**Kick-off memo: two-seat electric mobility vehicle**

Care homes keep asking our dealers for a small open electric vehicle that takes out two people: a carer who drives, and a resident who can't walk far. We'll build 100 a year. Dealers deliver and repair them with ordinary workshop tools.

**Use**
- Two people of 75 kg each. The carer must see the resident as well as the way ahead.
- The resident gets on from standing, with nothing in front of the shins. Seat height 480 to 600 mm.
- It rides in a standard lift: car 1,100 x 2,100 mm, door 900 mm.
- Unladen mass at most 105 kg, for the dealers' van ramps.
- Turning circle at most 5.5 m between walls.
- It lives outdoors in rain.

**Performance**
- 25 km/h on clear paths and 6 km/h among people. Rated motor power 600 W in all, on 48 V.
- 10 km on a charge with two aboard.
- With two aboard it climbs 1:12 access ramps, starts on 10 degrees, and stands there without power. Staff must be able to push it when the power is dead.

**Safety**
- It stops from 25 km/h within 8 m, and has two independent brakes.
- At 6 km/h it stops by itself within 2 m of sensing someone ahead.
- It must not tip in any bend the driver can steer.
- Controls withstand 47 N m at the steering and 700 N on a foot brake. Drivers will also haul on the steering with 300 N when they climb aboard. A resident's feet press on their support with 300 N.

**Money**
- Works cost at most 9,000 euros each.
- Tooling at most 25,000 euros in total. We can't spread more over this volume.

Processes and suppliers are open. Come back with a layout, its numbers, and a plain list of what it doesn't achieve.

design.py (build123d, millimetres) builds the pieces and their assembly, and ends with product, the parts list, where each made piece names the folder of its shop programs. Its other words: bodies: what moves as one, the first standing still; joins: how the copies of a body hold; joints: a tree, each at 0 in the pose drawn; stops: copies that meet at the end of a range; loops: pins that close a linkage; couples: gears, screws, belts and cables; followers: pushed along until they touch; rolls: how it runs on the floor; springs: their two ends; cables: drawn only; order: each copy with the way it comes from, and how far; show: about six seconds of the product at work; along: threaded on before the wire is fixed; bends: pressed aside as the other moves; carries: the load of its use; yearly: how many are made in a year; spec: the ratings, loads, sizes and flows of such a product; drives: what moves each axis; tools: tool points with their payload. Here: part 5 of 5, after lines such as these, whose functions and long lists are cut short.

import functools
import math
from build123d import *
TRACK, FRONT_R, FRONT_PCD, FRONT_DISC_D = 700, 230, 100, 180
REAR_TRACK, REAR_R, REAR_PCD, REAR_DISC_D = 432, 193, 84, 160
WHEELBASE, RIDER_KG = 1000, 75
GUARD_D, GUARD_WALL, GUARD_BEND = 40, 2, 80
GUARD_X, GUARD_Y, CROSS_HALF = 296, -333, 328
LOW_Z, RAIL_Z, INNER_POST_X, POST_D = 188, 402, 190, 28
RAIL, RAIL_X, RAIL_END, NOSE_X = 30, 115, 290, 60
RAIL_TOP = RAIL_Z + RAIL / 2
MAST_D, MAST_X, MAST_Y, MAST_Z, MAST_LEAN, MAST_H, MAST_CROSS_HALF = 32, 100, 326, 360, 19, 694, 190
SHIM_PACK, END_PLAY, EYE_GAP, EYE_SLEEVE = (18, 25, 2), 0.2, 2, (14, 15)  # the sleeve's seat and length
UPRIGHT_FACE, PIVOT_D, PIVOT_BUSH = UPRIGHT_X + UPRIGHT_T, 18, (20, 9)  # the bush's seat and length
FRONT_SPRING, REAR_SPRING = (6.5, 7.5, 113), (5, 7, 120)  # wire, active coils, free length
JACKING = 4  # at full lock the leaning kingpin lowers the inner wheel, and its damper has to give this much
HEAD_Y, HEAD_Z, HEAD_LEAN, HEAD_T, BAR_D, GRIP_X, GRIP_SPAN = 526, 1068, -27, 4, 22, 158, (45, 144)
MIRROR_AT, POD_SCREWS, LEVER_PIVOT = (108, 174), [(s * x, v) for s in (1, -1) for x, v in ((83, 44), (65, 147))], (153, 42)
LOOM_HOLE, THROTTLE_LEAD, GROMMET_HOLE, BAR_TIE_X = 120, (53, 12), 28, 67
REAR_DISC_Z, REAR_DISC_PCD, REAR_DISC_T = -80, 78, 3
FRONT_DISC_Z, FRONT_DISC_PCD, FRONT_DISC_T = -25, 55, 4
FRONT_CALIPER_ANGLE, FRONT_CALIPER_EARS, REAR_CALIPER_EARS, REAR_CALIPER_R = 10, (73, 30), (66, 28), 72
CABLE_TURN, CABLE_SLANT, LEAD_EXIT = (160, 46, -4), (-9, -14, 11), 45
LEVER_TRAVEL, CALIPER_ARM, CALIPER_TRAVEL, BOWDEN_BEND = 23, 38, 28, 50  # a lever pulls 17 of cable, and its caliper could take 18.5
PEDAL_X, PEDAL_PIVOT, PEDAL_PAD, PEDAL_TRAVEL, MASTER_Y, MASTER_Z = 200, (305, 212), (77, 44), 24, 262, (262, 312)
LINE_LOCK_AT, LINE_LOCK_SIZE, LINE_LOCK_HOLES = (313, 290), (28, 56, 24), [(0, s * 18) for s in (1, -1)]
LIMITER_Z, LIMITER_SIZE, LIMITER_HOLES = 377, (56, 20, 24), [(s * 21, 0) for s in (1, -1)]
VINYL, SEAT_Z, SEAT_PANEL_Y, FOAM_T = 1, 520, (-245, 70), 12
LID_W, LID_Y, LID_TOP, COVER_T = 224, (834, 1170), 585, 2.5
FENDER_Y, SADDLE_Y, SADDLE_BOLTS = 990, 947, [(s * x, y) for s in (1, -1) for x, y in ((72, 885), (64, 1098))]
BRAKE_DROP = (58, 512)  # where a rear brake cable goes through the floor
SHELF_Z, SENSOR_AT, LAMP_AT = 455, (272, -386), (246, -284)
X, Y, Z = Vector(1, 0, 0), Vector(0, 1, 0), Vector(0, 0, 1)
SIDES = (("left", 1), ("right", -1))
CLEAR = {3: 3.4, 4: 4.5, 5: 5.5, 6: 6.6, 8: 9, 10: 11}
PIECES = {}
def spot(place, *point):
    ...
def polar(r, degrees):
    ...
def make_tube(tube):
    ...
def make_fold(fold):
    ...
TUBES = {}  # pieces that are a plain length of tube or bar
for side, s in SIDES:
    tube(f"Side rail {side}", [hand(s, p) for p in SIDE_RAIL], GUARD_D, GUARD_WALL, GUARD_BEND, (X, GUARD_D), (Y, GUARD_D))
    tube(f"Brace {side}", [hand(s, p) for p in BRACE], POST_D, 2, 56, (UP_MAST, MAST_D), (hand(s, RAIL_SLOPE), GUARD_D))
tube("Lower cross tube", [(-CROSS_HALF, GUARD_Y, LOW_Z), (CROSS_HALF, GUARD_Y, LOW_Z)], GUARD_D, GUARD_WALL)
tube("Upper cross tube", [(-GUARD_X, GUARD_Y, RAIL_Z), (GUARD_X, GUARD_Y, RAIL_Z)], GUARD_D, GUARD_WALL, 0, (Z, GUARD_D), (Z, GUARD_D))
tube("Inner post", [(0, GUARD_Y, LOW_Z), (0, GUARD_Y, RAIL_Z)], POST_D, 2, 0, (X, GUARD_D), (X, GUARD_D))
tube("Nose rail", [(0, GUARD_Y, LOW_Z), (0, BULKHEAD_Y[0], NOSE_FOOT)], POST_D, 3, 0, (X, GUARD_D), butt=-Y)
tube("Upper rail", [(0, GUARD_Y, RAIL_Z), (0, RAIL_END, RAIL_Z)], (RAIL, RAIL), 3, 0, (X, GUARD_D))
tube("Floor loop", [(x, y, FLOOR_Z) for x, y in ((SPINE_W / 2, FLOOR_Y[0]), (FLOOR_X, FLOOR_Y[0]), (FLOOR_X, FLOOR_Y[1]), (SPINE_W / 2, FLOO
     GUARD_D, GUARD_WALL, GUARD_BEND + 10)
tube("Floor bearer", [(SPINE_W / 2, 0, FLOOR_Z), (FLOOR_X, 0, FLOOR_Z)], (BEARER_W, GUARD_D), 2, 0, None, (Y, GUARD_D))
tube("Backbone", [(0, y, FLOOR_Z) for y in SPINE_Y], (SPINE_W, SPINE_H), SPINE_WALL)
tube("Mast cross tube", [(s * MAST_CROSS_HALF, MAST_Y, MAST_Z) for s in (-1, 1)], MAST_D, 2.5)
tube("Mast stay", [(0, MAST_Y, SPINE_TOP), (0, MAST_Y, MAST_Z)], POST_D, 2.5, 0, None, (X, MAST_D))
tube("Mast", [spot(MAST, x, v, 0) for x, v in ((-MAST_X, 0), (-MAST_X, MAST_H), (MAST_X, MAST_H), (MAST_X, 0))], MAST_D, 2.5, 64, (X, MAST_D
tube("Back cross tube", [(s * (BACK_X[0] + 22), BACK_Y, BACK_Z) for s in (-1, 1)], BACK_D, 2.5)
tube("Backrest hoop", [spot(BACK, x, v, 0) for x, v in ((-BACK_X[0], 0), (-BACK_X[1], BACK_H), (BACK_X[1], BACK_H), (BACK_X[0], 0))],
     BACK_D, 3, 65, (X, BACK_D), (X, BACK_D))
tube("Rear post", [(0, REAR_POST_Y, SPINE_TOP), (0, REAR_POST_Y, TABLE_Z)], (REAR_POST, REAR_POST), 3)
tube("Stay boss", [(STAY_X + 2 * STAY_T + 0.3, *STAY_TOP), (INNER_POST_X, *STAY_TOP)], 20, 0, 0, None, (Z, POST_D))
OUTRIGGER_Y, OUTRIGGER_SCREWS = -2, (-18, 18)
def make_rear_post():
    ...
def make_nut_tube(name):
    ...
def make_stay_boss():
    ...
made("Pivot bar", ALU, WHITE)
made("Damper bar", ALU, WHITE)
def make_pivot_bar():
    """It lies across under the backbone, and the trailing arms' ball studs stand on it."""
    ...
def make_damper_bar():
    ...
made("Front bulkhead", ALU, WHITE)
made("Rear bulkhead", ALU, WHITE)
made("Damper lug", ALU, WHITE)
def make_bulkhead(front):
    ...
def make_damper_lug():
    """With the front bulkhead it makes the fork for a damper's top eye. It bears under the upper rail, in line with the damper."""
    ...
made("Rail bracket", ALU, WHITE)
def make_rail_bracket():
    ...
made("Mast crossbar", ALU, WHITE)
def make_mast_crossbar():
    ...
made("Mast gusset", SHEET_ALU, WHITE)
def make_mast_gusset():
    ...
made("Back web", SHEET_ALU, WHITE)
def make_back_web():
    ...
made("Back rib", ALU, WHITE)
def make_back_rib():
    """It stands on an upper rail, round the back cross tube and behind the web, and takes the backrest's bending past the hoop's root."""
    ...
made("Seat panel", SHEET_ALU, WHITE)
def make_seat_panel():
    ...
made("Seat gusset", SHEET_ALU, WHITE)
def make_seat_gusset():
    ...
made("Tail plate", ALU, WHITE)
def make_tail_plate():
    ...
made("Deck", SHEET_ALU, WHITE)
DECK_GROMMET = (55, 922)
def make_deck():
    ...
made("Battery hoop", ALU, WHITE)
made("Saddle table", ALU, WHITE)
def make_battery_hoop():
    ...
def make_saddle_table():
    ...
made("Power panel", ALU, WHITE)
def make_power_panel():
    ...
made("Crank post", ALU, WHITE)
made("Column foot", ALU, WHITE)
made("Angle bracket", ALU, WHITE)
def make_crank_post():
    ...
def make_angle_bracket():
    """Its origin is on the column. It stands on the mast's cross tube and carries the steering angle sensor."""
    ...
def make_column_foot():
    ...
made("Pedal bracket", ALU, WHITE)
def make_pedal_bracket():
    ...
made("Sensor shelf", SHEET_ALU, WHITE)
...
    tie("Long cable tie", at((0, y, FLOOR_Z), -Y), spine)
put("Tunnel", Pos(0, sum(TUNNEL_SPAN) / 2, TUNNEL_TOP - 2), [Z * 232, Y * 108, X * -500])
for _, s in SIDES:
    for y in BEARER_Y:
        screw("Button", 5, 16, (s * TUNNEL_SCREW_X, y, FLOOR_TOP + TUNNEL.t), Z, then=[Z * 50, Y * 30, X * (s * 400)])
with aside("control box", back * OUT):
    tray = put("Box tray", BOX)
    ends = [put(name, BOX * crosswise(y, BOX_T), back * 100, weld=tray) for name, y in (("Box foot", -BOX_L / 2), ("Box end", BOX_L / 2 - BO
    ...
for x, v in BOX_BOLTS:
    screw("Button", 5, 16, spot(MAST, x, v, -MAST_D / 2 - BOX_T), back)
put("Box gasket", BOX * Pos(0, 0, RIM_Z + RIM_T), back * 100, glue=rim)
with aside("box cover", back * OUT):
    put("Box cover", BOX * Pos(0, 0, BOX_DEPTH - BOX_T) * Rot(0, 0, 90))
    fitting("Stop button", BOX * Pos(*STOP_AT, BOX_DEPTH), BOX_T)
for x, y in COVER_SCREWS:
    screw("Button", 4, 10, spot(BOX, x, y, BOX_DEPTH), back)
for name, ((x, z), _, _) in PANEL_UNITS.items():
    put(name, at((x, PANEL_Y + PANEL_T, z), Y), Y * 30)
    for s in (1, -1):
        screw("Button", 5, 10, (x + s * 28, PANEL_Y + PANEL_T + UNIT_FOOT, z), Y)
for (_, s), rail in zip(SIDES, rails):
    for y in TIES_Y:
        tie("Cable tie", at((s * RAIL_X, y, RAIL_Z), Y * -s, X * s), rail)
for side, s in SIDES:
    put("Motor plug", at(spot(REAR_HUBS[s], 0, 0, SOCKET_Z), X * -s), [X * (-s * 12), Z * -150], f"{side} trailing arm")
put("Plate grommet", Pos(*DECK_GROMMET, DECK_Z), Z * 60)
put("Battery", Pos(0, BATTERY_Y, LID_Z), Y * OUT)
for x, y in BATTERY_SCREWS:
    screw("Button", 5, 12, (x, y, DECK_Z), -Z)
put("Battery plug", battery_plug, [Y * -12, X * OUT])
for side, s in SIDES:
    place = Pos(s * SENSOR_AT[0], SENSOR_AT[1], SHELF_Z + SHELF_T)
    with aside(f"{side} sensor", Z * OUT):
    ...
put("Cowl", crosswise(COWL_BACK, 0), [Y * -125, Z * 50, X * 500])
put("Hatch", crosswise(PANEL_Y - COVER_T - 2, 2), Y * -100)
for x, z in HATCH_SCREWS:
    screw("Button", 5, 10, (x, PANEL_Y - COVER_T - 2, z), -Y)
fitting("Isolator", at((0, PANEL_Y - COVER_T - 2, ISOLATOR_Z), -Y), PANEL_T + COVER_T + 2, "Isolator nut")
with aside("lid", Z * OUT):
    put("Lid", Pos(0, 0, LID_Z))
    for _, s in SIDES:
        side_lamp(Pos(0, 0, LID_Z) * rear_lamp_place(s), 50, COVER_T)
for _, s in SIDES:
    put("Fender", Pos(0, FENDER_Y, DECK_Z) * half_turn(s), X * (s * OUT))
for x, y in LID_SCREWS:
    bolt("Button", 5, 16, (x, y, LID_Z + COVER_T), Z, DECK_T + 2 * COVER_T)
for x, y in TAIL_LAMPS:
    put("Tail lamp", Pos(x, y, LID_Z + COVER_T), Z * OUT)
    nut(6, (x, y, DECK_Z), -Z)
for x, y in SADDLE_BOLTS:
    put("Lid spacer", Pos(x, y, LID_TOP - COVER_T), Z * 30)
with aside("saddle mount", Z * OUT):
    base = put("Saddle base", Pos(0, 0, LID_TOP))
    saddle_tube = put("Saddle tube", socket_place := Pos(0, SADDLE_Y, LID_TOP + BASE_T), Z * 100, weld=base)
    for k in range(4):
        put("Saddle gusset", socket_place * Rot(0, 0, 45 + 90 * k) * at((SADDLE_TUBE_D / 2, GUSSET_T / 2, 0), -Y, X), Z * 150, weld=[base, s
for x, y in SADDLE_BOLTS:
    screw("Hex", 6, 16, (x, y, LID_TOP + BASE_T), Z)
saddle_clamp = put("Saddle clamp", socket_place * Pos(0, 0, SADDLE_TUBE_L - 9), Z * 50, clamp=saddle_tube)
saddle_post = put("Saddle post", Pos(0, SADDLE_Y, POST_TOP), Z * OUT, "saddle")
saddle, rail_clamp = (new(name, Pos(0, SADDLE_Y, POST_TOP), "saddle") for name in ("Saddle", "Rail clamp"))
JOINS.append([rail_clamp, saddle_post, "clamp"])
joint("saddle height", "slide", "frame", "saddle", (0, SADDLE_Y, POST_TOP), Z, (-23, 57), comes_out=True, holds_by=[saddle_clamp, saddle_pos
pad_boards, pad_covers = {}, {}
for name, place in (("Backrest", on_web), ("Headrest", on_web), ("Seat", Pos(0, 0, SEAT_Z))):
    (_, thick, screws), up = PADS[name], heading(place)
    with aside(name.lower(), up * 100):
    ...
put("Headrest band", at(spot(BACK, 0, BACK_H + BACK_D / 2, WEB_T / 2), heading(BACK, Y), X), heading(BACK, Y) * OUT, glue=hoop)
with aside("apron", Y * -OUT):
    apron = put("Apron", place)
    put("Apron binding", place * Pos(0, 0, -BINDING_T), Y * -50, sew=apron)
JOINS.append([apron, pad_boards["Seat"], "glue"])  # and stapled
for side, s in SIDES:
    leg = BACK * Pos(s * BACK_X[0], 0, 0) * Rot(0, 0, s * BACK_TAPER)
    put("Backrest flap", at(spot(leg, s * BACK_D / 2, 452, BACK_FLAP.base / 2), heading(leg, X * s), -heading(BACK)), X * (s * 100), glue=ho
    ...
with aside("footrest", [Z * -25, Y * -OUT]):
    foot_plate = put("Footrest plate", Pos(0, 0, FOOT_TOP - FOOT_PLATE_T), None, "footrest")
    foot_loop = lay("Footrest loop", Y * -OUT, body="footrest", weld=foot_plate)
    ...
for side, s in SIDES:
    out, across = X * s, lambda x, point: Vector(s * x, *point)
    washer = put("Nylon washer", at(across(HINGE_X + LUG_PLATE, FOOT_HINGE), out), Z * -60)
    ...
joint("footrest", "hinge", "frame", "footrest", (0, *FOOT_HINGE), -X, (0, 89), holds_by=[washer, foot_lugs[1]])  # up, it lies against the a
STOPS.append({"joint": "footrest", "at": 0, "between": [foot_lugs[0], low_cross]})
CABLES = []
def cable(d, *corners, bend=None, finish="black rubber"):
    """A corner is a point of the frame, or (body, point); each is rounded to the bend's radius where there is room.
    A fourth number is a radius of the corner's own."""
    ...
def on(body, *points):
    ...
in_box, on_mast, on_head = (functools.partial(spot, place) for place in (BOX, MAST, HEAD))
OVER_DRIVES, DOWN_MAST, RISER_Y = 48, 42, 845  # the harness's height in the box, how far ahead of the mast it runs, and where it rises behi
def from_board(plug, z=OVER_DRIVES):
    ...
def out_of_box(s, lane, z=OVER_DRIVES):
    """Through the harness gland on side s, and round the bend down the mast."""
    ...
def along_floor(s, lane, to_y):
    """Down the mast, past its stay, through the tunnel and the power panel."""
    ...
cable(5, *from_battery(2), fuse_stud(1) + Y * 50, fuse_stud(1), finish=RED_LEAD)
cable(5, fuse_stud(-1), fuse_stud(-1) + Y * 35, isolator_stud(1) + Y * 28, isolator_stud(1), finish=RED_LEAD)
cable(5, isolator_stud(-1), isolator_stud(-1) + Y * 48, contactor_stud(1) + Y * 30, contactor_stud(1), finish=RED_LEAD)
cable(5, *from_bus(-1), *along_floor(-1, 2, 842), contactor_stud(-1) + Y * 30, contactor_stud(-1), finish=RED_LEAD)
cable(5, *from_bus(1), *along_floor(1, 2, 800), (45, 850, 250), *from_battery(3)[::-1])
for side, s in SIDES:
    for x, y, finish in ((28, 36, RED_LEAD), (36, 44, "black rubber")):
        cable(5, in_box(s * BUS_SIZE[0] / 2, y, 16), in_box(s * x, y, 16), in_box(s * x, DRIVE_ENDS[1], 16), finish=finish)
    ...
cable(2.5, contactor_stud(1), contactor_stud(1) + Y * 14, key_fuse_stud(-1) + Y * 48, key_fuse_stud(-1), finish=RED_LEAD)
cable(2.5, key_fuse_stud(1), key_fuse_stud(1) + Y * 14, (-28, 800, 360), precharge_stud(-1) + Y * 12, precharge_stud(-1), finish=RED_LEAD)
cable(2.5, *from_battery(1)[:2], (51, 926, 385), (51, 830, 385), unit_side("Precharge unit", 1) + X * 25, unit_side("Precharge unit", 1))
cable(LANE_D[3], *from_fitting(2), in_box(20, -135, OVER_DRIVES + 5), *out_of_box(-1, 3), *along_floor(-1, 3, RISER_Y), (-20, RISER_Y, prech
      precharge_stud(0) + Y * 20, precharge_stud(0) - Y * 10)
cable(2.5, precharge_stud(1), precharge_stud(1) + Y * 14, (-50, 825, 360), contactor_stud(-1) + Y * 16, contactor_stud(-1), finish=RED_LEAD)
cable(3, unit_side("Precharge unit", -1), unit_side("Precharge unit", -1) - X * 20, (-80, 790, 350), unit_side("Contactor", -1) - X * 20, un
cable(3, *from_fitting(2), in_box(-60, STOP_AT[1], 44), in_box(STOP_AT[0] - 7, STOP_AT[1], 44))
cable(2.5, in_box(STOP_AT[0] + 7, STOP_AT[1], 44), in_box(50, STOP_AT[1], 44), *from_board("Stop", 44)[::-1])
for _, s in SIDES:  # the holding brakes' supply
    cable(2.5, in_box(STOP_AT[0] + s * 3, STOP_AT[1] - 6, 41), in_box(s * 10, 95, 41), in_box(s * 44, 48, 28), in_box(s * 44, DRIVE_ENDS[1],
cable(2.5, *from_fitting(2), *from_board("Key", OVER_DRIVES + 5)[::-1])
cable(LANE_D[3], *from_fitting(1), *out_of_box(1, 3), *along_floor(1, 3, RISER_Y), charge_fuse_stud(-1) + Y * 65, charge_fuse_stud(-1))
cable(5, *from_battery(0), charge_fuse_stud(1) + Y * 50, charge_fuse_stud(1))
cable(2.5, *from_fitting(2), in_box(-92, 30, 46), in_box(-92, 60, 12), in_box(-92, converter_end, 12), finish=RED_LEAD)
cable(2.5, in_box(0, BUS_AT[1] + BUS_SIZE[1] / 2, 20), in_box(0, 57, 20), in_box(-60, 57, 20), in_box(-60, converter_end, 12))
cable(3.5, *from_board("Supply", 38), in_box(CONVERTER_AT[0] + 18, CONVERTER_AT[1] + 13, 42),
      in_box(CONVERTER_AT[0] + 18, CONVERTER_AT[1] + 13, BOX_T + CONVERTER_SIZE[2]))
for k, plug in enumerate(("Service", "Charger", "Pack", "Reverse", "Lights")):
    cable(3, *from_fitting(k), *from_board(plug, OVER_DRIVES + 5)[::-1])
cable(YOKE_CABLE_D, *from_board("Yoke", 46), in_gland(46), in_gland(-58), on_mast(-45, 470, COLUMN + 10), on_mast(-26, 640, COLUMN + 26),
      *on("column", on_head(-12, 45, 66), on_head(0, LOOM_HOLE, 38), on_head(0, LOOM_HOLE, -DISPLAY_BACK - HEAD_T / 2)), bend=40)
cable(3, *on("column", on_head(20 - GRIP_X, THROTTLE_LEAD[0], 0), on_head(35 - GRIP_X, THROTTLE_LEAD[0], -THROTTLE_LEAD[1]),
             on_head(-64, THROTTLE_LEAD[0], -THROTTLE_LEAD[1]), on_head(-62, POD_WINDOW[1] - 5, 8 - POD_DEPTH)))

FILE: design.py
for x, v in POD_FITTINGS.values():
    cable(2, *on("column", on_head(-x, v, 22 - POD_DEPTH), on_head(-x, v, -5), on_head(-x, v + 28, -5), on_head(-x, v + 28, -DISPLAY_BACK - HEAD_T / 2)))
for (_, s), (port, out) in zip(SIDES, CABLE_EXITS[2:]):  # the levers' switches
    depth = -POD_LEAD_DEPTH - HEAD_T / 2
    cable(2.5, *on("column", on_head(s * GRIP_X, GRIP_SPAN[1] - 25, -6), on_head(s * GRIP_X, 0, -5), port + X * (s * 8), port, port + out * 8, port + out * 22,
                   on_head(s * LEAD_EXIT, 16, depth), on_head(s * LEAD_EXIT, 24, depth), on_head(s * LEAD_EXIT, 34, depth),
                   on_head(s * 28, 42, depth), on_head(s * 28, POD_WINDOW[1] - 5, depth - 4)), bend=44)
(x, z), sensor_side = FOOT_GLAND_AT, spot(sensor_place, -22, 0, ANGLE_SENSOR_H / 2)
cable(4.5, *from_board("Brake"), in_box(x + 10, -120, OVER_DRIVES), in_box(x, -150, z), in_box(x, -BOX_L / 2 - 50, z), on_mast(MAST_X + 24, 60, -10),
      on_mast(MAST_X + 50, 20, 30), (PEDAL_X - 35, MASTER_Y, 290), (PEDAL_X - 5, MASTER_Y, 290))
cable(LANE_D[4], *from_board("Steering"), *out_of_box(-1, 4), on_mast(-48, 70, DOWN_MAST), sensor_side - X * 26, sensor_side)
rear_studs = {s: spot(Pos(0, 0, LID_Z) * rear_lamp_place(s), 0, 0, -11) for _, s in SIDES}
tail_studs = {s: Vector(*TAIL_LAMPS[s < 0], LID_Z + COVER_T - 14) for _, s in SIDES}
cable(LANE_D[4], *from_board("Rear"), *out_of_box(1, 4), *along_floor(1, 4, 790), (36, 850, 290), (20, 1000, 425), (20, 1060, 425), tail_studs[1] - Z * 25, tail_studs[1])
cable(3, tail_studs[1], tail_studs[1] - Z * 18, tail_studs[-1] - Z * 18, tail_studs[-1])
for _, s in SIDES:  # each rear indicator has a lead of its own
    x, y = DECK_GROMMET[0] - 5, DECK_GROMMET[1] + 6 * s
    cable(3, tail_studs[1], tail_studs[1] - Z * 18, (28, 1060, 428), (28, 1000, 428), (x, y, 428), (x, y, 485), (s * 101, y + 20 * s, 488), (s * 101, 1060, 520),
          (s * 78, 1110, 535), rear_studs[s] - X * (s * 16), rear_studs[s])

for side, s in SIDES:
    lamp_back = Vector(s * LAMP_AT[0], LAMP_AT[1] + 30, SHELF_Z + SHELF_T + LAMP_HEIGHT)
    sensor_back = Vector(s * SENSOR_AT[0], SENSOR_AT[1] - SENSOR_BOX[1] / 2 + 24, SHELF_Z + SHELF_T + SENSOR_EYE)
    lamp_stud = Vector(s * (GUARD_X + GUARD_D / 2 - 8), *SIDE_LAMP_AT)
    cable(FRONT_CABLE_D, *from_board(f"{side.capitalize()} front"), *out_of_box(s, 1), on_mast(s * 60, 90, DOWN_MAST + 6), (s * FRONT_CABLE_X, 230, RAIL_Z),
          (s * FRONT_CABLE_X, -135, RAIL_Z), (s * FRONT_CABLE_X, -160, 440), (s * 160, -172, 445),
          (s * 180, -222, 445), (s * 240, -225, 445), lamp_back + Y * 26, lamp_back)
    cable(3, lamp_back - Z * 8, lamp_back + (0, 16, -8), (s * 226, -240, 485), (s * 226, -340, 485), sensor_back + Y * 30, sensor_back)
    cable(3, lamp_back + X * (s * 8), lamp_back + (s * 8, 16, 0), (s * 280, -245, 482), lamp_stud - X * (s * 22), lamp_stud)

# Brakes: hoses through the line lock and the pressure limiter to the front, Bowden cables to the rear
master_top, master_side, inlet = Vector(PEDAL_X + 6, MASTER_Y, MASTER_Z[0] + 66), Vector(PEDAL_X - 5, MASTER_Y, 316), spot(limiter, 0, 0, LIMITER_SIZE[2])
cable(6, Vector(RESERVOIR_AT) - Z * 48, Vector(RESERVOIR_AT) - Z * 62, master_top + Z * 12, master_top)
lock_in, lock_out = (spot(line_lock, 0, y, LINE_LOCK_SIZE[2]) for y in (-16, 16))
cable(6, master_side, master_side - X * 60, lock_in - X * 33, lock_in)
cable(6, lock_out, lock_out - X * 63, (95, 245, 345), (0, 175, LIMITER_Z), inlet)
for side, s in SIDES:
    union = Vector(s * (UPRIGHT_FACE - 12), *polar(HOSE_UNION, FRONT_CALIPER_ANGLE)) + Z * FRONT_R
    eyelet = Vector(s * (RAIL_X - RAIL / 2 + HOSE_BRACKET.base / 2 + HOSE_EYE), OUTRIGGER_Y, RAIL_TOP)
    outlet = spot(limiter, s * LIMITER_SIZE[0] / 2, 0, 16)
    cable(6, outlet, outlet + X * (s * 35), (s * 70, 110, 460), (s * 90, 30, 455), eyelet + Z * 34, eyelet - Z * 38,
          *on(f"{side} upright", union + (-s * 26, -15, 100), union - X * (s * 26), union))
# Each Bowden cable is a 2 mm wire in lined, compressionless casing. It leaves the handlebar under its grip, crosses under the yoke,
# loops down the other side of the mast and runs straight back to that side's caliper
for (side, s), (other, _), (port, out) in zip(SIDES, SIDES[::-1], CABLE_EXITS):
    (run_x, run_z), beside_bar = BOWDEN_RUN, (BAR_D + BOWDEN_D) / 2 + 0.1
    stop = Vector(-s * (REAR_TRACK / 2 + CABLE_Z), WHEELBASE + CABLE_STOP[0], REAR_R - CALIPER_ARM)
    down = [(130, 435, 985, 170), (205, 420, 790, 400), (178, 485, 495, 800), (BRAKE_DROP[0] - 17, BRAKE_DROP[1] + 4, run_z),
            (run_x, 635, run_z, 300), (run_x, 805, run_z, 150)]
    cable(BOWDEN_D, (f"{side} brake lever", on_head(s * GRIP_X, LEVER_PIVOT[0] - 4, 0)),
          *on("column", on_head(s * GRIP_X, GRIP_SPAN[1] - 30, 0), port - out * PORT_FROM, port + out * 72, on_head(s * (BAR_TIE_X + 2), 0, beside_bar - 0.5),
              on_head(s * (BAR_TIE_X - 20), 0, beside_bar + 0.3), on_head(-s * 5, -16 - 3 * s, 15)),
          *((-s * x, *rest) for x, *rest in down), *on(f"{other} trailing arm", (*(stop - Y * 40), 150), stop),
          (f"{other} caliper arm", spot(CALIPER_ARMS[-s], CALIPER_ARM, s * 4, CABLE_Z - ARM_Z[1])), bend=BOWDEN_BEND)

# Supply rails and what hangs on them
#   48 V, 40 A fuse: 13S lithium-ion pack with its own protection, through its plug, the isolator, the contactor and the bus block, on 6 mm2 leads.
#       Two drives, each 30 A peak in the phases and 18 A from the pack. A cable of three phases, five Hall wires, the thermistor's wire and
#       two for the holding brake runs from each to its motor's plug. Without its drive's current, a motor's brake springs on.
#       A speed command of 5 V is 25 km/h, and one under 0.5 V is rest. Each drive brakes down to it at 2 m/s2 and 8 A into the pack at most.
#   48 V, 3 A fuse: from the contactor's live stud, by a through terminal of the precharge unit and one core of the key's cable, to the key.
#       The key feeds the converter and the board's pack divider. Through the stop button's first contact it feeds each drive's terminal for
#       its holding brake and, by the other core, the precharge unit, which charges the drives through a diode and then closes the contactor;
#       its return goes to the pack's plug. The button's second contact lies in the drives' enable line. Pressed, it disables both drives,
#       opens the contactor and takes the brake coils' supply away, whatever the rolling motors put on the bus; the lamps stay lit.
#       With the key out nothing draws current. A pulled release rod opens its brake coil's circuit, and that drive then refuses to run.
#   54.6 V, 5 A fuse beside the pack: the lower socket, for a 2 A charger. Its third contact disables both drives. The upper socket is for service.
#   12 V, 5 A: the converter, to six fuses on the supervisor board: 1.5 A for each front cable's lamps, 1 A each for the rear lamps and the controller,
#       and 0.5 A each for the two ultrasonic sensors and the yoke. Four transistors switch the head lamps, the left and the right
#       indicators and the tail lamps.
#   5 V, 0.1 A: the controller's regulator, behind a diode and a capacitor that carry it for 0.2 s, while another fuse blows. It feeds nothing off the board.
#   5 V, 0.1 A: a second regulator on the yoke's fuse, for the throttle, the steering angle sensor and the bend limiter's windows.
#   Inputs: throttle, turn switch, slow rocker and both levers' switches by the yoke's cable, which also feeds the display; a range sensor by
#       each front cable; the pedal's switch; the steering angle; a tacho from each drive; the pack's voltage; reverse and light rockers;
#       the enable line behind the stop button, after which it restarts only from rest with the throttle shut.
#   Outputs: speed, enable, reverse and electric brake to each drive. Pedal and levers light the stop lamps and, through diodes, pull both
#       speed commands to nothing. The friction brakes need no power.
# Two dividers on the board always cut both speed commands to 6 km/h. The board's bend limiter has no work until there is a fast key: it clamps them
# by the steering angle, whatever the controller asks: the rated 25 km/h only within 2 degrees of straight ahead, 10 km/h up to 12 degrees of
# the bar, and 6 km/h beyond that or without the sensor's signal. The drives brake down to that ceiling, which takes time: it keeps
# a bend slow, but doesn't catch a sudden swerve from top speed, so the key switch has no fast position.
# It reverses only from rest. From 6 km/h the automatic brake stops in 1 m of its sensors' 4. The slow rocker, too, has no work until there is a fast key.


def copies(name, piece):
    return [place * piece for place in PLACES[name]]


if __name__ == "__main__":
    assembly = Compound(children=[
        *copies("Backbone", make_tube(TUBES["Backbone"])),  # Backbone
        *copies("Rear bulkhead", make_bulkhead(front=False)),  # Rear bulkhead
        *copies("Front bulkhead", make_bulkhead(front=True)),  # Front bulkhead
        *copies("Crank post", make_crank_post()),  # Crank post
        *copies("Column foot", make_column_foot()),  # Column foot
        *copies("Nose rail", make_tube(TUBES["Nose rail"])),  # Nose rail
        *copies("Upper rail", make_nut_tube("Upper rail")),  # Upper rail
        *copies("Damper lug", make_damper_lug()),  # Damper lug
        *copies("Lower cross tube", make_tube(TUBES["Lower cross tube"])),  # Lower cross tube
        *copies("Inner post", make_tube(TUBES["Inner post"])),  # Inner post
        *copies("Upper cross tube", make_tube(TUBES["Upper cross tube"])),  # Upper cross tube
        *copies("Hinge lug", make_hinge_lug()),  # Hinge lug
        *copies("Stay boss", make_stay_boss()),  # Stay boss
        *copies("Mast stay", make_tube(TUBES["Mast stay"])),  # Mast stay
        *copies("Mast cross tube", make_tube(TUBES["Mast cross tube"])),  # Mast cross tube
        *copies("Angle bracket", make_angle_bracket()),  # Angle bracket
        *copies("Rail bracket", make_rail_bracket()),  # Rail bracket
        *copies("Back cross tube", make_tube(TUBES["Back cross tube"])),  # Back cross tube
        *copies("Mast", make_nut_tube("Mast")),  # Mast
        *copies("Mast crossbar", make_mast_crossbar()),  # Mast crossbar
        *copies("Mast gusset", make_mast_gusset()),  # Mast gusset
        *copies("Backrest hoop", make_tube(TUBES["Backrest hoop"])),  # Backrest hoop
        *copies("Back web", make_back_web()),  # Back web
        *copies("Back rib", make_back_rib()),  # Back rib
        *copies("Seat panel", make_seat_panel()),  # Seat panel
        *copies("Seat gusset", make_seat_gusset()),  # Seat gusset
        *copies("Side rail left", make_tube(TUBES["Side rail left"])),  # Side rail left
        *copies("Floor loop", make_tube(TUBES["Floor loop"])),  # Floor loop
        *copies("Floor bearer", make_nut_tube("Floor bearer")),  # Floor bearer
        *copies("Brace left", make_tube(TUBES["Brace left"])),  # Brace left
        *copies("Sensor shelf", make_sensor_shelf()),  # Sensor shelf
        *copies("Side lamp plate", make_side_lamp_plate()),  # Side lamp plate
        *copies("Side rail right", make_tube(TUBES["Side rail right"])),  # Side rail right
        *copies("Brace right", make_tube(TUBES["Brace right"])),  # Brace right
        *copies("Pedal bracket", make_pedal_bracket()),  # Pedal bracket
        *copies("Power panel", make_power_panel()),  # Power panel
        *copies("Pivot bar", make_pivot_bar()),  # Pivot bar
        *copies("Rear post", make_rear_post()),  # Rear post
        *copies("Damper bar", make_damper_bar()),  # Damper bar
        *copies("Tail plate", make_tail_plate()),  # Tail plate
        *copies("Deck", make_deck()),  # Deck
        *copies("Battery hoop", make_battery_hoop()),  # Battery hoop
        *copies("Saddle table", make_saddle_table()),  # Saddle table
        *copies("Guard plug", make_plug("Guard plug")),  # Guard plug
        *copies("Mast plug", make_plug("Mast plug")),  # Mast plug
        *copies("Back plug", make_plug("Back plug")),  # Back plug
        *copies("Rail plug", make_plug("Rail plug")),  # Rail plug
        *copies("Rivet nut", make_rivet_nut()),  # Rivet nut
        *copies("Edge strip", make_edge_strip()),  # Edge strip
        *copies("Backbone plug", make_plug("Backbone plug")),  # Backbone plug
        *copies("Bellcrank", make_bellcrank()),  # Bellcrank
        *copies("Crank hub", make_crank_hub()),  # Crank hub
        *copies("Pivot bush", make_bush(PIVOT_D, PIVOT_BUSH[1])),  # Pivot bush
        *copies("Crank sleeve", make_sleeve("Crank sleeve")),  # Crank sleeve
        *copies("Pivot sleeve", make_sleeve("Pivot sleeve")),  # Pivot sleeve
        *copies("Shim pack", make_ring(*SHIM_PACK)),  # Shim pack
        *copies("Crank washer", make_ring(10.5, 30, 2.5)),  # Crank washer
        *copies("Cap screw M10x50", make_screw("Cap", 10, 50)),  # Cap screw M10x50
        *copies("Cap screw M10x30", make_screw("Cap", 10, 30)),  # Cap screw M10x30
        *copies("Lower wishbone", make_lower_wishbone()),  # Lower wishbone
        *copies("Lower ball housing", make_lower_ball_housing()),  # Lower ball housing
        *copies("Lower ball stud", make_lower_ball_stud()),  # Lower ball stud
        *copies("Ball joint washer", make_ring(13, 24, 2.5)),  # Ball joint washer
        *copies("Lock nut M12", make_nut("Lock", 12)),  # Lock nut M12
        *copies("Ball stud M10", make_ball_stud(10)),  # Ball stud M10
        *copies("Ball socket M10", make_ball_socket(10)),  # Ball socket M10
        *copies("Thin nut M12", make_nut("Thin", 12)),  # Thin nut M12
        *copies("Damper body", make_damper_body()),  # Damper body
        *copies("Damper rod", make_damper_rod()),  # Damper rod
        *copies("Foot eye", make_eye_ball()),  # Foot eye
        *copies("Bump stop", make_bump_stop()),  # Bump stop
        *copies("Front spring", make_spring(FRONT_SPRING[0])),  # Front spring
        *copies("Damper head", make_damper_head()),  # Damper head
        *copies("Head eye", make_eye_ball()),  # Head eye
        *copies("Eye sleeve", make_sleeve("Eye sleeve")),  # Eye sleeve
        *copies("Cap screw M10x60", make_screw("Cap", 10, 60)),  # Cap screw M10x60
        *copies("Cap screw M10x55", make_screw("Cap", 10, 55)),  # Cap screw M10x55
        *copies("Upper wishbone", make_upper_wishbone()),  # Upper wishbone
        *copies("Upright", make_upright()),  # Upright
        *copies("Kingpin lug", make_lug("Kingpin lug")),  # Kingpin lug
        *copies("Steering lug", make_lug("Steering lug")),  # Steering lug
        *copies("Hollow dowel", make_dowel()),  # Hollow dowel
        *copies("Button screw M8x40", make_screw("Button", 8, 40)),  # Button screw M8x40
        *copies("Spindle", make_spindle()),  # Spindle
        *copies("Spindle spacer", make_sleeve("Spindle spacer")),  # Spindle spacer
        *copies("Front hub", make_front_hub()),  # Front hub
        *copies("Bearing 6003 inner", make_bearing("6003", "inner")),  # Bearing 6003 inner
        *copies("Bearing 6003 outer", make_bearing("6003", "outer")),  # Bearing 6003 outer
        *copies("Bearing 6203 inner", make_bearing("6203", "inner")),  # Bearing 6203 inner
        *copies("Bearing 6203 outer", make_bearing("6203", "outer")),  # Bearing 6203 outer
        *copies("Bearing spacer", make_sleeve("Bearing spacer")),  # Bearing spacer
        *copies("Front disc", make_disc(FRONT_DISC_D, FRONT_DISC_T, FRONT_DISC_PCD)),  # Front disc
        *copies("Button screw M5x12", make_screw("Button", 5, 12)),  # Button screw M5x12
        *copies("Spindle collar", make_spindle_collar()),  # Spindle collar
        *copies("Lock nut M10", make_nut("Lock", 10)),  # Lock nut M10
        *copies("Front caliper", make_front_caliper()),  # Front caliper
        *copies("Cap screw M8x30", make_screw("Cap", 8, 30)),  # Cap screw M8x30
        *copies("Tie rod", make_rod("Tie rod")),  # Tie rod
        *copies("Ball stud M8", make_ball_stud(8)),  # Ball stud M8
        *copies("Ball socket M8", make_ball_socket(8)),  # Ball socket M8
        *copies("Left ball stud M8", make_ball_stud(8, "Left ball")),  # Left ball stud M8
        *copies("Left ball socket M8", make_ball_socket(8)),  # Left ball socket M8
        *copies("Left thin nut M8", make_nut("Thin", 8)),  # Left thin nut M8
        *copies("Long ball stud M8", make_ball_stud(8, "Long ball")),  # Long ball stud M8
        *copies("Long ball socket M8", make_ball_socket(8)),  # Long ball socket M8
        *copies("Thin nut M8", make_nut("Thin", 8)),  # Thin nut M8
        *copies("Trailing arm", make_trailing_arm()),  # Trailing arm
        *copies("Motor axle", make_motor_axle()),  # Motor axle
        *copies("Bearing 6902 inner", make_bearing("6902", "inner")),  # Bearing 6902 inner
        *copies("Bearing 6902 outer", make_bearing("6902", "outer")),  # Bearing 6902 outer
        *copies("Motor shell", make_motor_shell()),  # Motor shell
        *copies("Release plunger", make_release_plunger()),  # Release plunger
        *copies("Release rod", make_release_rod()),  # Release rod
        *copies("Rear disc", make_disc(REAR_DISC_D, REAR_DISC_T, REAR_DISC_PCD)),  # Rear disc
        *copies("Rear caliper", make_rear_caliper()),  # Rear caliper
        *copies("Caliper arm", make_caliper_arm()),  # Caliper arm
        *copies("Cap screw M6x30", make_screw("Cap", 6, 30)),  # Cap screw M6x30
        *copies("Lateral link", make_rod("Lateral link")),  # Lateral link
        *copies("Rear spring", make_spring(REAR_SPRING[0])),  # Rear spring
        *copies("Damper spacer", make_sleeve("Damper spacer")),  # Damper spacer
        *copies("Cap screw M10x40", make_screw("Cap", 10, 40)),  # Cap screw M10x40
        *copies("Column bush", make_bush(15, 12)),  # Column bush
        *copies("Cap screw M6x12", make_screw("Cap", 6, 12)),  # Cap screw M6x12
        *copies("Lower shaft", make_shaft("Lower shaft")),  # Lower shaft
        *copies("Pitman arm", make_pitman_arm()),  # Pitman arm
        *copies("Lock cam", make_lock_cam()),  # Lock cam
        *copies("Drag link", make_rod("Drag link")),  # Drag link
        *copies("Angle sensor", make_angle_sensor()),  # Angle sensor
        *copies("Angle rotor", make_angle_rotor()),  # Angle rotor
        *copies("Button screw M4x10", make_screw("Button", 4, 10)),  # Button screw M4x10

        *copies("Universal joint", make_universal_joint()),  # Universal joint
        *copies("Spring pin", make_ring(3, 5, 28)),  # Spring pin
        *copies("Column tube", make_column_tube()),  # Column tube
        *copies("Column spacer", make_column_spacer()),  # Column spacer
        *copies("Column wing", make_column_wing()),  # Column wing
        *copies("Button screw M6x16", make_screw("Button", 6, 16)),  # Button screw M6x16
        *copies("Lock nut M6", make_nut("Lock", 6)),  # Lock nut M6
        *copies("Upper shaft", make_shaft("Upper shaft")),  # Upper shaft
        *copies("Shaft flange", make_shaft_flange()),  # Shaft flange
        *copies("Column sleeve", make_sleeve("Column sleeve")),  # Column sleeve
        *copies("Head plate", make_head_plate()),  # Head plate
        *copies("Head boss", make_head_boss()),  # Head boss
        *copies("Head flange", make_head_flange()),  # Head flange
        *copies("Bar cable tie", make_cable_tie("Bar cable tie")),  # Bar cable tie
        *copies("Handlebar", make_handlebar()),  # Handlebar
        *copies("Cable port", make_ring(5.2, 7.4, 13)),  # Cable port
        *copies("Brake cable port", make_ring(5.2, 7.4, 18)),  # Brake cable port
        *copies("Plate grommet", make_grommet("Plate grommet")),  # Plate grommet
        *copies("Grip", make_grip()),  # Grip
        *copies("Throttle housing", make_throttle_housing()),  # Throttle housing
        *copies("Throttle grip", make_throttle_grip()),  # Throttle grip
        *copies("Lever mount", make_lever_mount()),  # Lever mount
        *copies("Brake lever", make_brake_lever()),  # Brake lever
        *copies("Display pod", make_display_pod()),  # Display pod
        *copies("Display tape", make_display_tape()),  # Display tape
        *copies("Display", make_display()),  # Display
        *copies("Turn switch", make_fitting("Turn switch")),  # Turn switch
        *copies("Tapping screw", make_tapping_screw(13)),  # Tapping screw
        *copies("Mirror left", make_mirror(1)),  # Mirror left
        *copies("Mirror glass left", make_mirror_glass(1)),  # Mirror glass left
        *copies("Lock nut M8", make_nut("Lock", 8)),  # Lock nut M8
        *copies("Mirror right", make_mirror(-1)),  # Mirror right
        *copies("Mirror glass right", make_mirror_glass(-1)),  # Mirror glass right
        *copies("Brake pedal", make_brake_pedal()),  # Brake pedal
        *copies("Pedal pad", make_pedal_pad()),  # Pedal pad
        *copies("Pedal screw", make_shoulder_screw(10, 10, 8, 13)),  # Pedal screw
        *copies("Cap screw M6x8", make_screw("Cap", 6, 8)),  # Cap screw M6x8
        *copies("Master cylinder", make_master_cylinder()),  # Master cylinder
        *copies("Master piston", make_master_piston()),  # Master piston
        *copies("Line lock", make_line_lock()),  # Line lock
        *copies("Line lock lever", make_line_lock_lever()),  # Line lock lever
        *copies("Steering cover", make_steering_cover()),  # Steering cover
        *copies("Pressure limiter", make_cased_unit(LIMITER_SIZE, LIMITER_HOLES, 5)),  # Pressure limiter
        *copies("Cap screw M6x20", make_screw("Cap", 6, 20)),  # Cap screw M6x20
        *copies("Reservoir bracket", make_reservoir_bracket()),  # Reservoir bracket
        *copies("Reservoir", make_reservoir()),  # Reservoir
        *copies("Reservoir cap", make_reservoir_cap()),  # Reservoir cap
        *copies("Button screw M5x16", make_screw("Button", 5, 16)),  # Button screw M5x16
        *copies("Button screw M5x10", make_screw("Button", 5, 10)),  # Button screw M5x10
        *copies("Footboard left", make_footboard(1)),  # Footboard left
        *copies("Button screw M5x25", make_screw("Button", 5, 25)),  # Button screw M5x25
        *copies("Hose bracket", make_hose_bracket()),  # Hose bracket
        *copies("Hose grommet", make_grommet("Hose grommet")),  # Hose grommet
        *copies("Front rim", make_front_rim()),  # Front rim
        *copies("Front tyre", make_tyre(FRONT_RIM, FRONT_R, 106, 42, 10)),  # Front tyre
        *copies("Hex screw M8x25", make_screw("Hex", 8, 25)),  # Hex screw M8x25
        *copies("Rear rim", make_rear_rim()),  # Rear rim
        *copies("Rear tyre", make_tyre(REAR_RIM, REAR_R, 84, 39, 8, (-10, 10))),  # Rear tyre
        *copies("Hub plate", make_hub_plate()),  # Hub plate
        *copies("Hex screw M8x16", make_screw("Hex", 8, 16)),  # Hex screw M8x16
        *copies("Footboard right", make_footboard(-1)),  # Footboard right
        *copies("Tunnel", make_tunnel()),  # Tunnel
        *copies("Box tray", make_box_tray()),  # Box tray
        *copies("Box foot", make_box_end(foot=True)),  # Box foot
        *copies("Box end", make_box_end(foot=False)),  # Box end
        *copies("Box rim", make_box_frame(RIM_T, CLINCH_HOLE)),  # Box rim
        *copies("Box gasket", make_box_frame(GASKET_T, CLEAR[4])),  # Box gasket
        *copies("Standoff", make_ring(3, 4.2, STANDOFF)),  # Standoff
        *copies("Clinch nut", make_clinch_nut()),  # Clinch nut
        *copies("Service socket", make_fitting("Service socket")),  # Service socket
        *copies("Charge socket", make_fitting("Charge socket")),  # Charge socket
        *copies("Button screw M3x10", make_screw("Button", 3, 10)),  # Button screw M3x10
        *copies("Lock nut M3", make_nut("Lock", 3)),  # Lock nut M3
        *copies("Panel nut", make_panel_nut(16)),  # Panel nut
        *copies("Key switch", make_fitting("Key switch")),  # Key switch
        *copies("Rocker", make_fitting("Rocker")),  # Rocker
        *copies("Harness gland", make_gland("Harness gland")),  # Harness gland
        *copies("Yoke gland", make_gland("Yoke gland")),  # Yoke gland
        *copies("Foot gland", make_gland("Foot gland")),  # Foot gland
        *copies("Gland nut M25", make_panel_nut(25)),  # Gland nut M25
        *copies("Gland nut M16", make_panel_nut(16)),  # Gland nut M16
        *copies("Motor drive", make_cased_unit(DRIVE_SIZE, DRIVE_HOLES, 4, fins=8)),  # Motor drive
        *copies("Button screw M4x8", make_screw("Button", 4, 8)),  # Button screw M4x8
        *copies("Converter", make_cased_unit(CONVERTER_SIZE, CONVERTER_HOLES, 4, fins=4)),  # Converter
        *copies("Bus block", make_cased_unit(BUS_SIZE, BUS_HOLES, 4)),  # Bus block
        *copies("Supervisor board", make_supervisor_board()),  # Supervisor board
        *copies("Cap screw M3x6", make_screw("Cap", 3, 6)),  # Cap screw M3x6
        *copies("Box cover", make_box_cover()),  # Box cover
        *copies("Stop button", make_fitting("Stop button")),  # Stop button
        *copies("Contactor", make_footed_unit("Contactor")),  # Contactor
        *copies("Fuse holder", make_footed_unit("Fuse holder")),  # Fuse holder
        *copies("Key fuse holder", make_footed_unit("Key fuse holder")),  # Key fuse holder
        *copies("Charge fuse holder", make_footed_unit("Charge fuse holder")),  # Charge fuse holder
        *copies("Precharge unit", make_footed_unit("Precharge unit")),  # Precharge unit
        *copies("Cable tie", make_cable_tie("Cable tie")),  # Cable tie
        *copies("Long cable tie", make_cable_tie("Long cable tie")),  # Long cable tie
        *copies("Battery", make_battery()),  # Battery
        *copies("Battery plug", make_lead_plug("Battery plug")),  # Battery plug
        *copies("Motor plug", make_lead_plug("Motor plug")),  # Motor plug
        *copies("Sensor housing", make_sensor_housing()),  # Sensor housing
        *copies("Ultrasonic sensor", make_ultrasonic_sensor()),  # Ultrasonic sensor
        *copies("Head lamp", make_head_lamp()),  # Head lamp
        *copies("Head lamp lens", make_head_lamp_lens()),  # Head lamp lens
        *copies("Button screw M6x12", make_screw("Button", 6, 12)),  # Button screw M6x12
        *copies("Side lamp", make_side_lamp()),  # Side lamp
        *copies("Lamp base", make_lamp_base()),  # Lamp base
        *copies("Button screw M4x6", make_screw("Button", 4, 6)),  # Button screw M4x6
        *copies("Thin nut M4", make_nut("Thin", 4)),  # Thin nut M4
        *copies("Cowl", make_cowl()),  # Cowl
        *copies("Hatch", make_hatch()),  # Hatch
        *copies("Isolator", make_isolator()),  # Isolator
        *copies("Isolator nut", make_panel_nut(22)),  # Isolator nut
        *copies("Lid", make_lid()),  # Lid
        *copies("Fender", make_fender()),  # Fender
        *copies("Lock nut M5", make_nut("Lock", 5)),  # Lock nut M5
        *copies("Tail lamp", make_tail_lamp()),  # Tail lamp
        *copies("Lid spacer", make_lid_spacer()),  # Lid spacer
        *copies("Saddle base", make_saddle_base()),  # Saddle base
        *copies("Saddle tube", make_saddle_tube()),  # Saddle tube
        *copies("Saddle gusset", make_saddle_gusset()),  # Saddle gusset
        *copies("Hex screw M6x16", make_screw("Hex", 6, 16)),  # Hex screw M6x16
        *copies("Saddle clamp", make_saddle_clamp()),  # Saddle clamp
        *copies("Saddle post", make_saddle_post()),  # Saddle post
        *copies("Saddle", make_saddle()),  # Saddle
        *copies("Rail clamp", make_rail_clamp()),  # Rail clamp
        *copies("Backrest board", make_pad_board("Backrest")),  # Backrest board
        *copies("Tee nut", make_tee_nut()),  # Tee nut
        *copies("Backrest foam", make_pad_foam("Backrest")),  # Backrest foam
        *copies("Backrest cover", make_pad_cover("Backrest")),  # Backrest cover
        *copies("Backrest welt", make_welt("Backrest")),  # Backrest welt
        *copies("Headrest board", make_pad_board("Headrest")),  # Headrest board
        *copies("Headrest foam", make_pad_foam("Headrest")),  # Headrest foam
        *copies("Headrest cover", make_pad_cover("Headrest")),  # Headrest cover
        *copies("Headrest welt", make_welt("Headrest")),  # Headrest welt
        *copies("Seat board", make_pad_board("Seat")),  # Seat board
        *copies("Seat foam", make_pad_foam("Seat")),  # Seat foam
        *copies("Seat cover", make_pad_cover("Seat")),  # Seat cover
        *copies("Seat welt", make_welt("Seat")),  # Seat welt
        *copies("Headrest band", make_fold(HEAD_BAND)),  # Headrest band
        *copies("Apron", make_fold(APRON)),  # Apron
        *copies("Apron binding", make_apron_binding()),  # Apron binding
        *copies("Backrest flap", make_fold(BACK_FLAP)),  # Backrest flap
        *copies("Side guard", make_side_guard()),  # Side guard
        *copies("Guard binding", make_guard_binding()),  # Guard binding
        *copies("Snap socket", make_ring(4, 11, SNAP_GAP)),  # Snap socket
        *copies("Snap", make_snap()),  # Snap
        *copies("Footrest plate", make_footrest_plate()),  # Footrest plate
        *copies("Footrest loop", make_tube(TUBES["Footrest loop"])),  # Footrest loop
        *copies("Footrest lug", make_footrest_lug()),  # Footrest lug
        *copies("Stay lug", make_stay_lug()),  # Stay lug
        *copies("Loop plug", make_plug("Loop plug")),  # Loop plug
        *copies("Footrest board", make_footrest_board()),  # Footrest board
        *copies("Button screw M5x20", make_screw("Button", 5, 20)),  # Button screw M5x20
        *copies("Nylon washer", make_ring(8.4, 16, 1.6)),  # Nylon washer
        *copies("Cap screw M8x25", make_screw("Cap", 8, 25)),  # Cap screw M8x25
        *copies("Upper stay", make_stay("Upper stay")),  # Upper stay
        *copies("Lower stay", make_stay("Lower stay")),  # Lower stay
        *copies("Stay screw", make_stay_screw("Stay screw")),  # Stay screw
        *copies("Knee screw", make_stay_screw("Knee screw")),  # Knee screw
    ])


def ride(front, rear):
    """How far the dampers are pushed in."""
    return {f"{side} {end} suspension": travel for side, _ in SIDES for end, travel in (("front", front), ("rear", rear))}

product = {
    "name": "C1 two-seat electric mobility vehicle",
    "yearly": 100,
    "pieces": PIECES,
    "bodies": BODIES,
    "joins": JOINS,
    "joints": JOINTS,
    "loops": LOOPS,
    "stops": STOPS,
    "couples": COUPLES,
    "followers": FOLLOWERS,
    "springs": SPRINGS,
    "bends": BENDS,
    "drives": DRIVES,
    "tools": [{"on": pad_covers["Seat"], "at": (0, -86, SEAT_Z + 25), "payload_kg": RIDER_KG},
              {"on": saddle, "at": (0, SADDLE_Y, POST_TOP + 79), "payload_kg": RIDER_KG}],
    "cables": CABLES,
    "order": ORDER,
    "rolls": {"along": [0, -1, 0], "wheels": [[f"{side} {end.lower()} wheel", f"{end} tyre-{k + 1}"] for end in ("Front", "Rear") for k, (side, _) in enumerate(SIDES)]},
    "carries": [{"on": [pad_covers["Seat"]], "newtons": 10 * RIDER_KG}, {"on": [saddle], "newtons": 10 * RIDER_KG}],
    "show": [
        {"move": {"roll": 400, "throttle": 40, **ride(0, 0)}, "seconds": 1},
        {"move": {"roll": 750, "steering": 38, **ride(JACKING, 0)}, "seconds": 0.9},
        {"move": {"roll": 1200, "steering": -38, **ride(JACKING, 0)}, "seconds": 1.2},
        {"move": {"roll": 1400, "steering": 0, **ride(10, 0)}, "seconds": 0.6},
        {"move": {"roll": 1550, "throttle": 0, **ride(0, 15)}, "seconds": 0.5},
        {"move": {"roll": 1620, "brake pedal": 14, "left brake lever": 14, "right brake lever": 14, **ride(0, 0)}, "seconds": 0.6},
        {"move": {"brake pedal": 0, "left brake lever": 0, "right brake lever": 0, "footrest": 70, "saddle height": 35, **ride(0, 0)}, "seconds": 1.2},
    ],
    "spec": {"grams": 94000, "volts": 48, "watts": 600, "loads": [{"joint": "steering", "newton_metres": 47}, {"joint": "brake pedal", "newtons": 700}]},
}
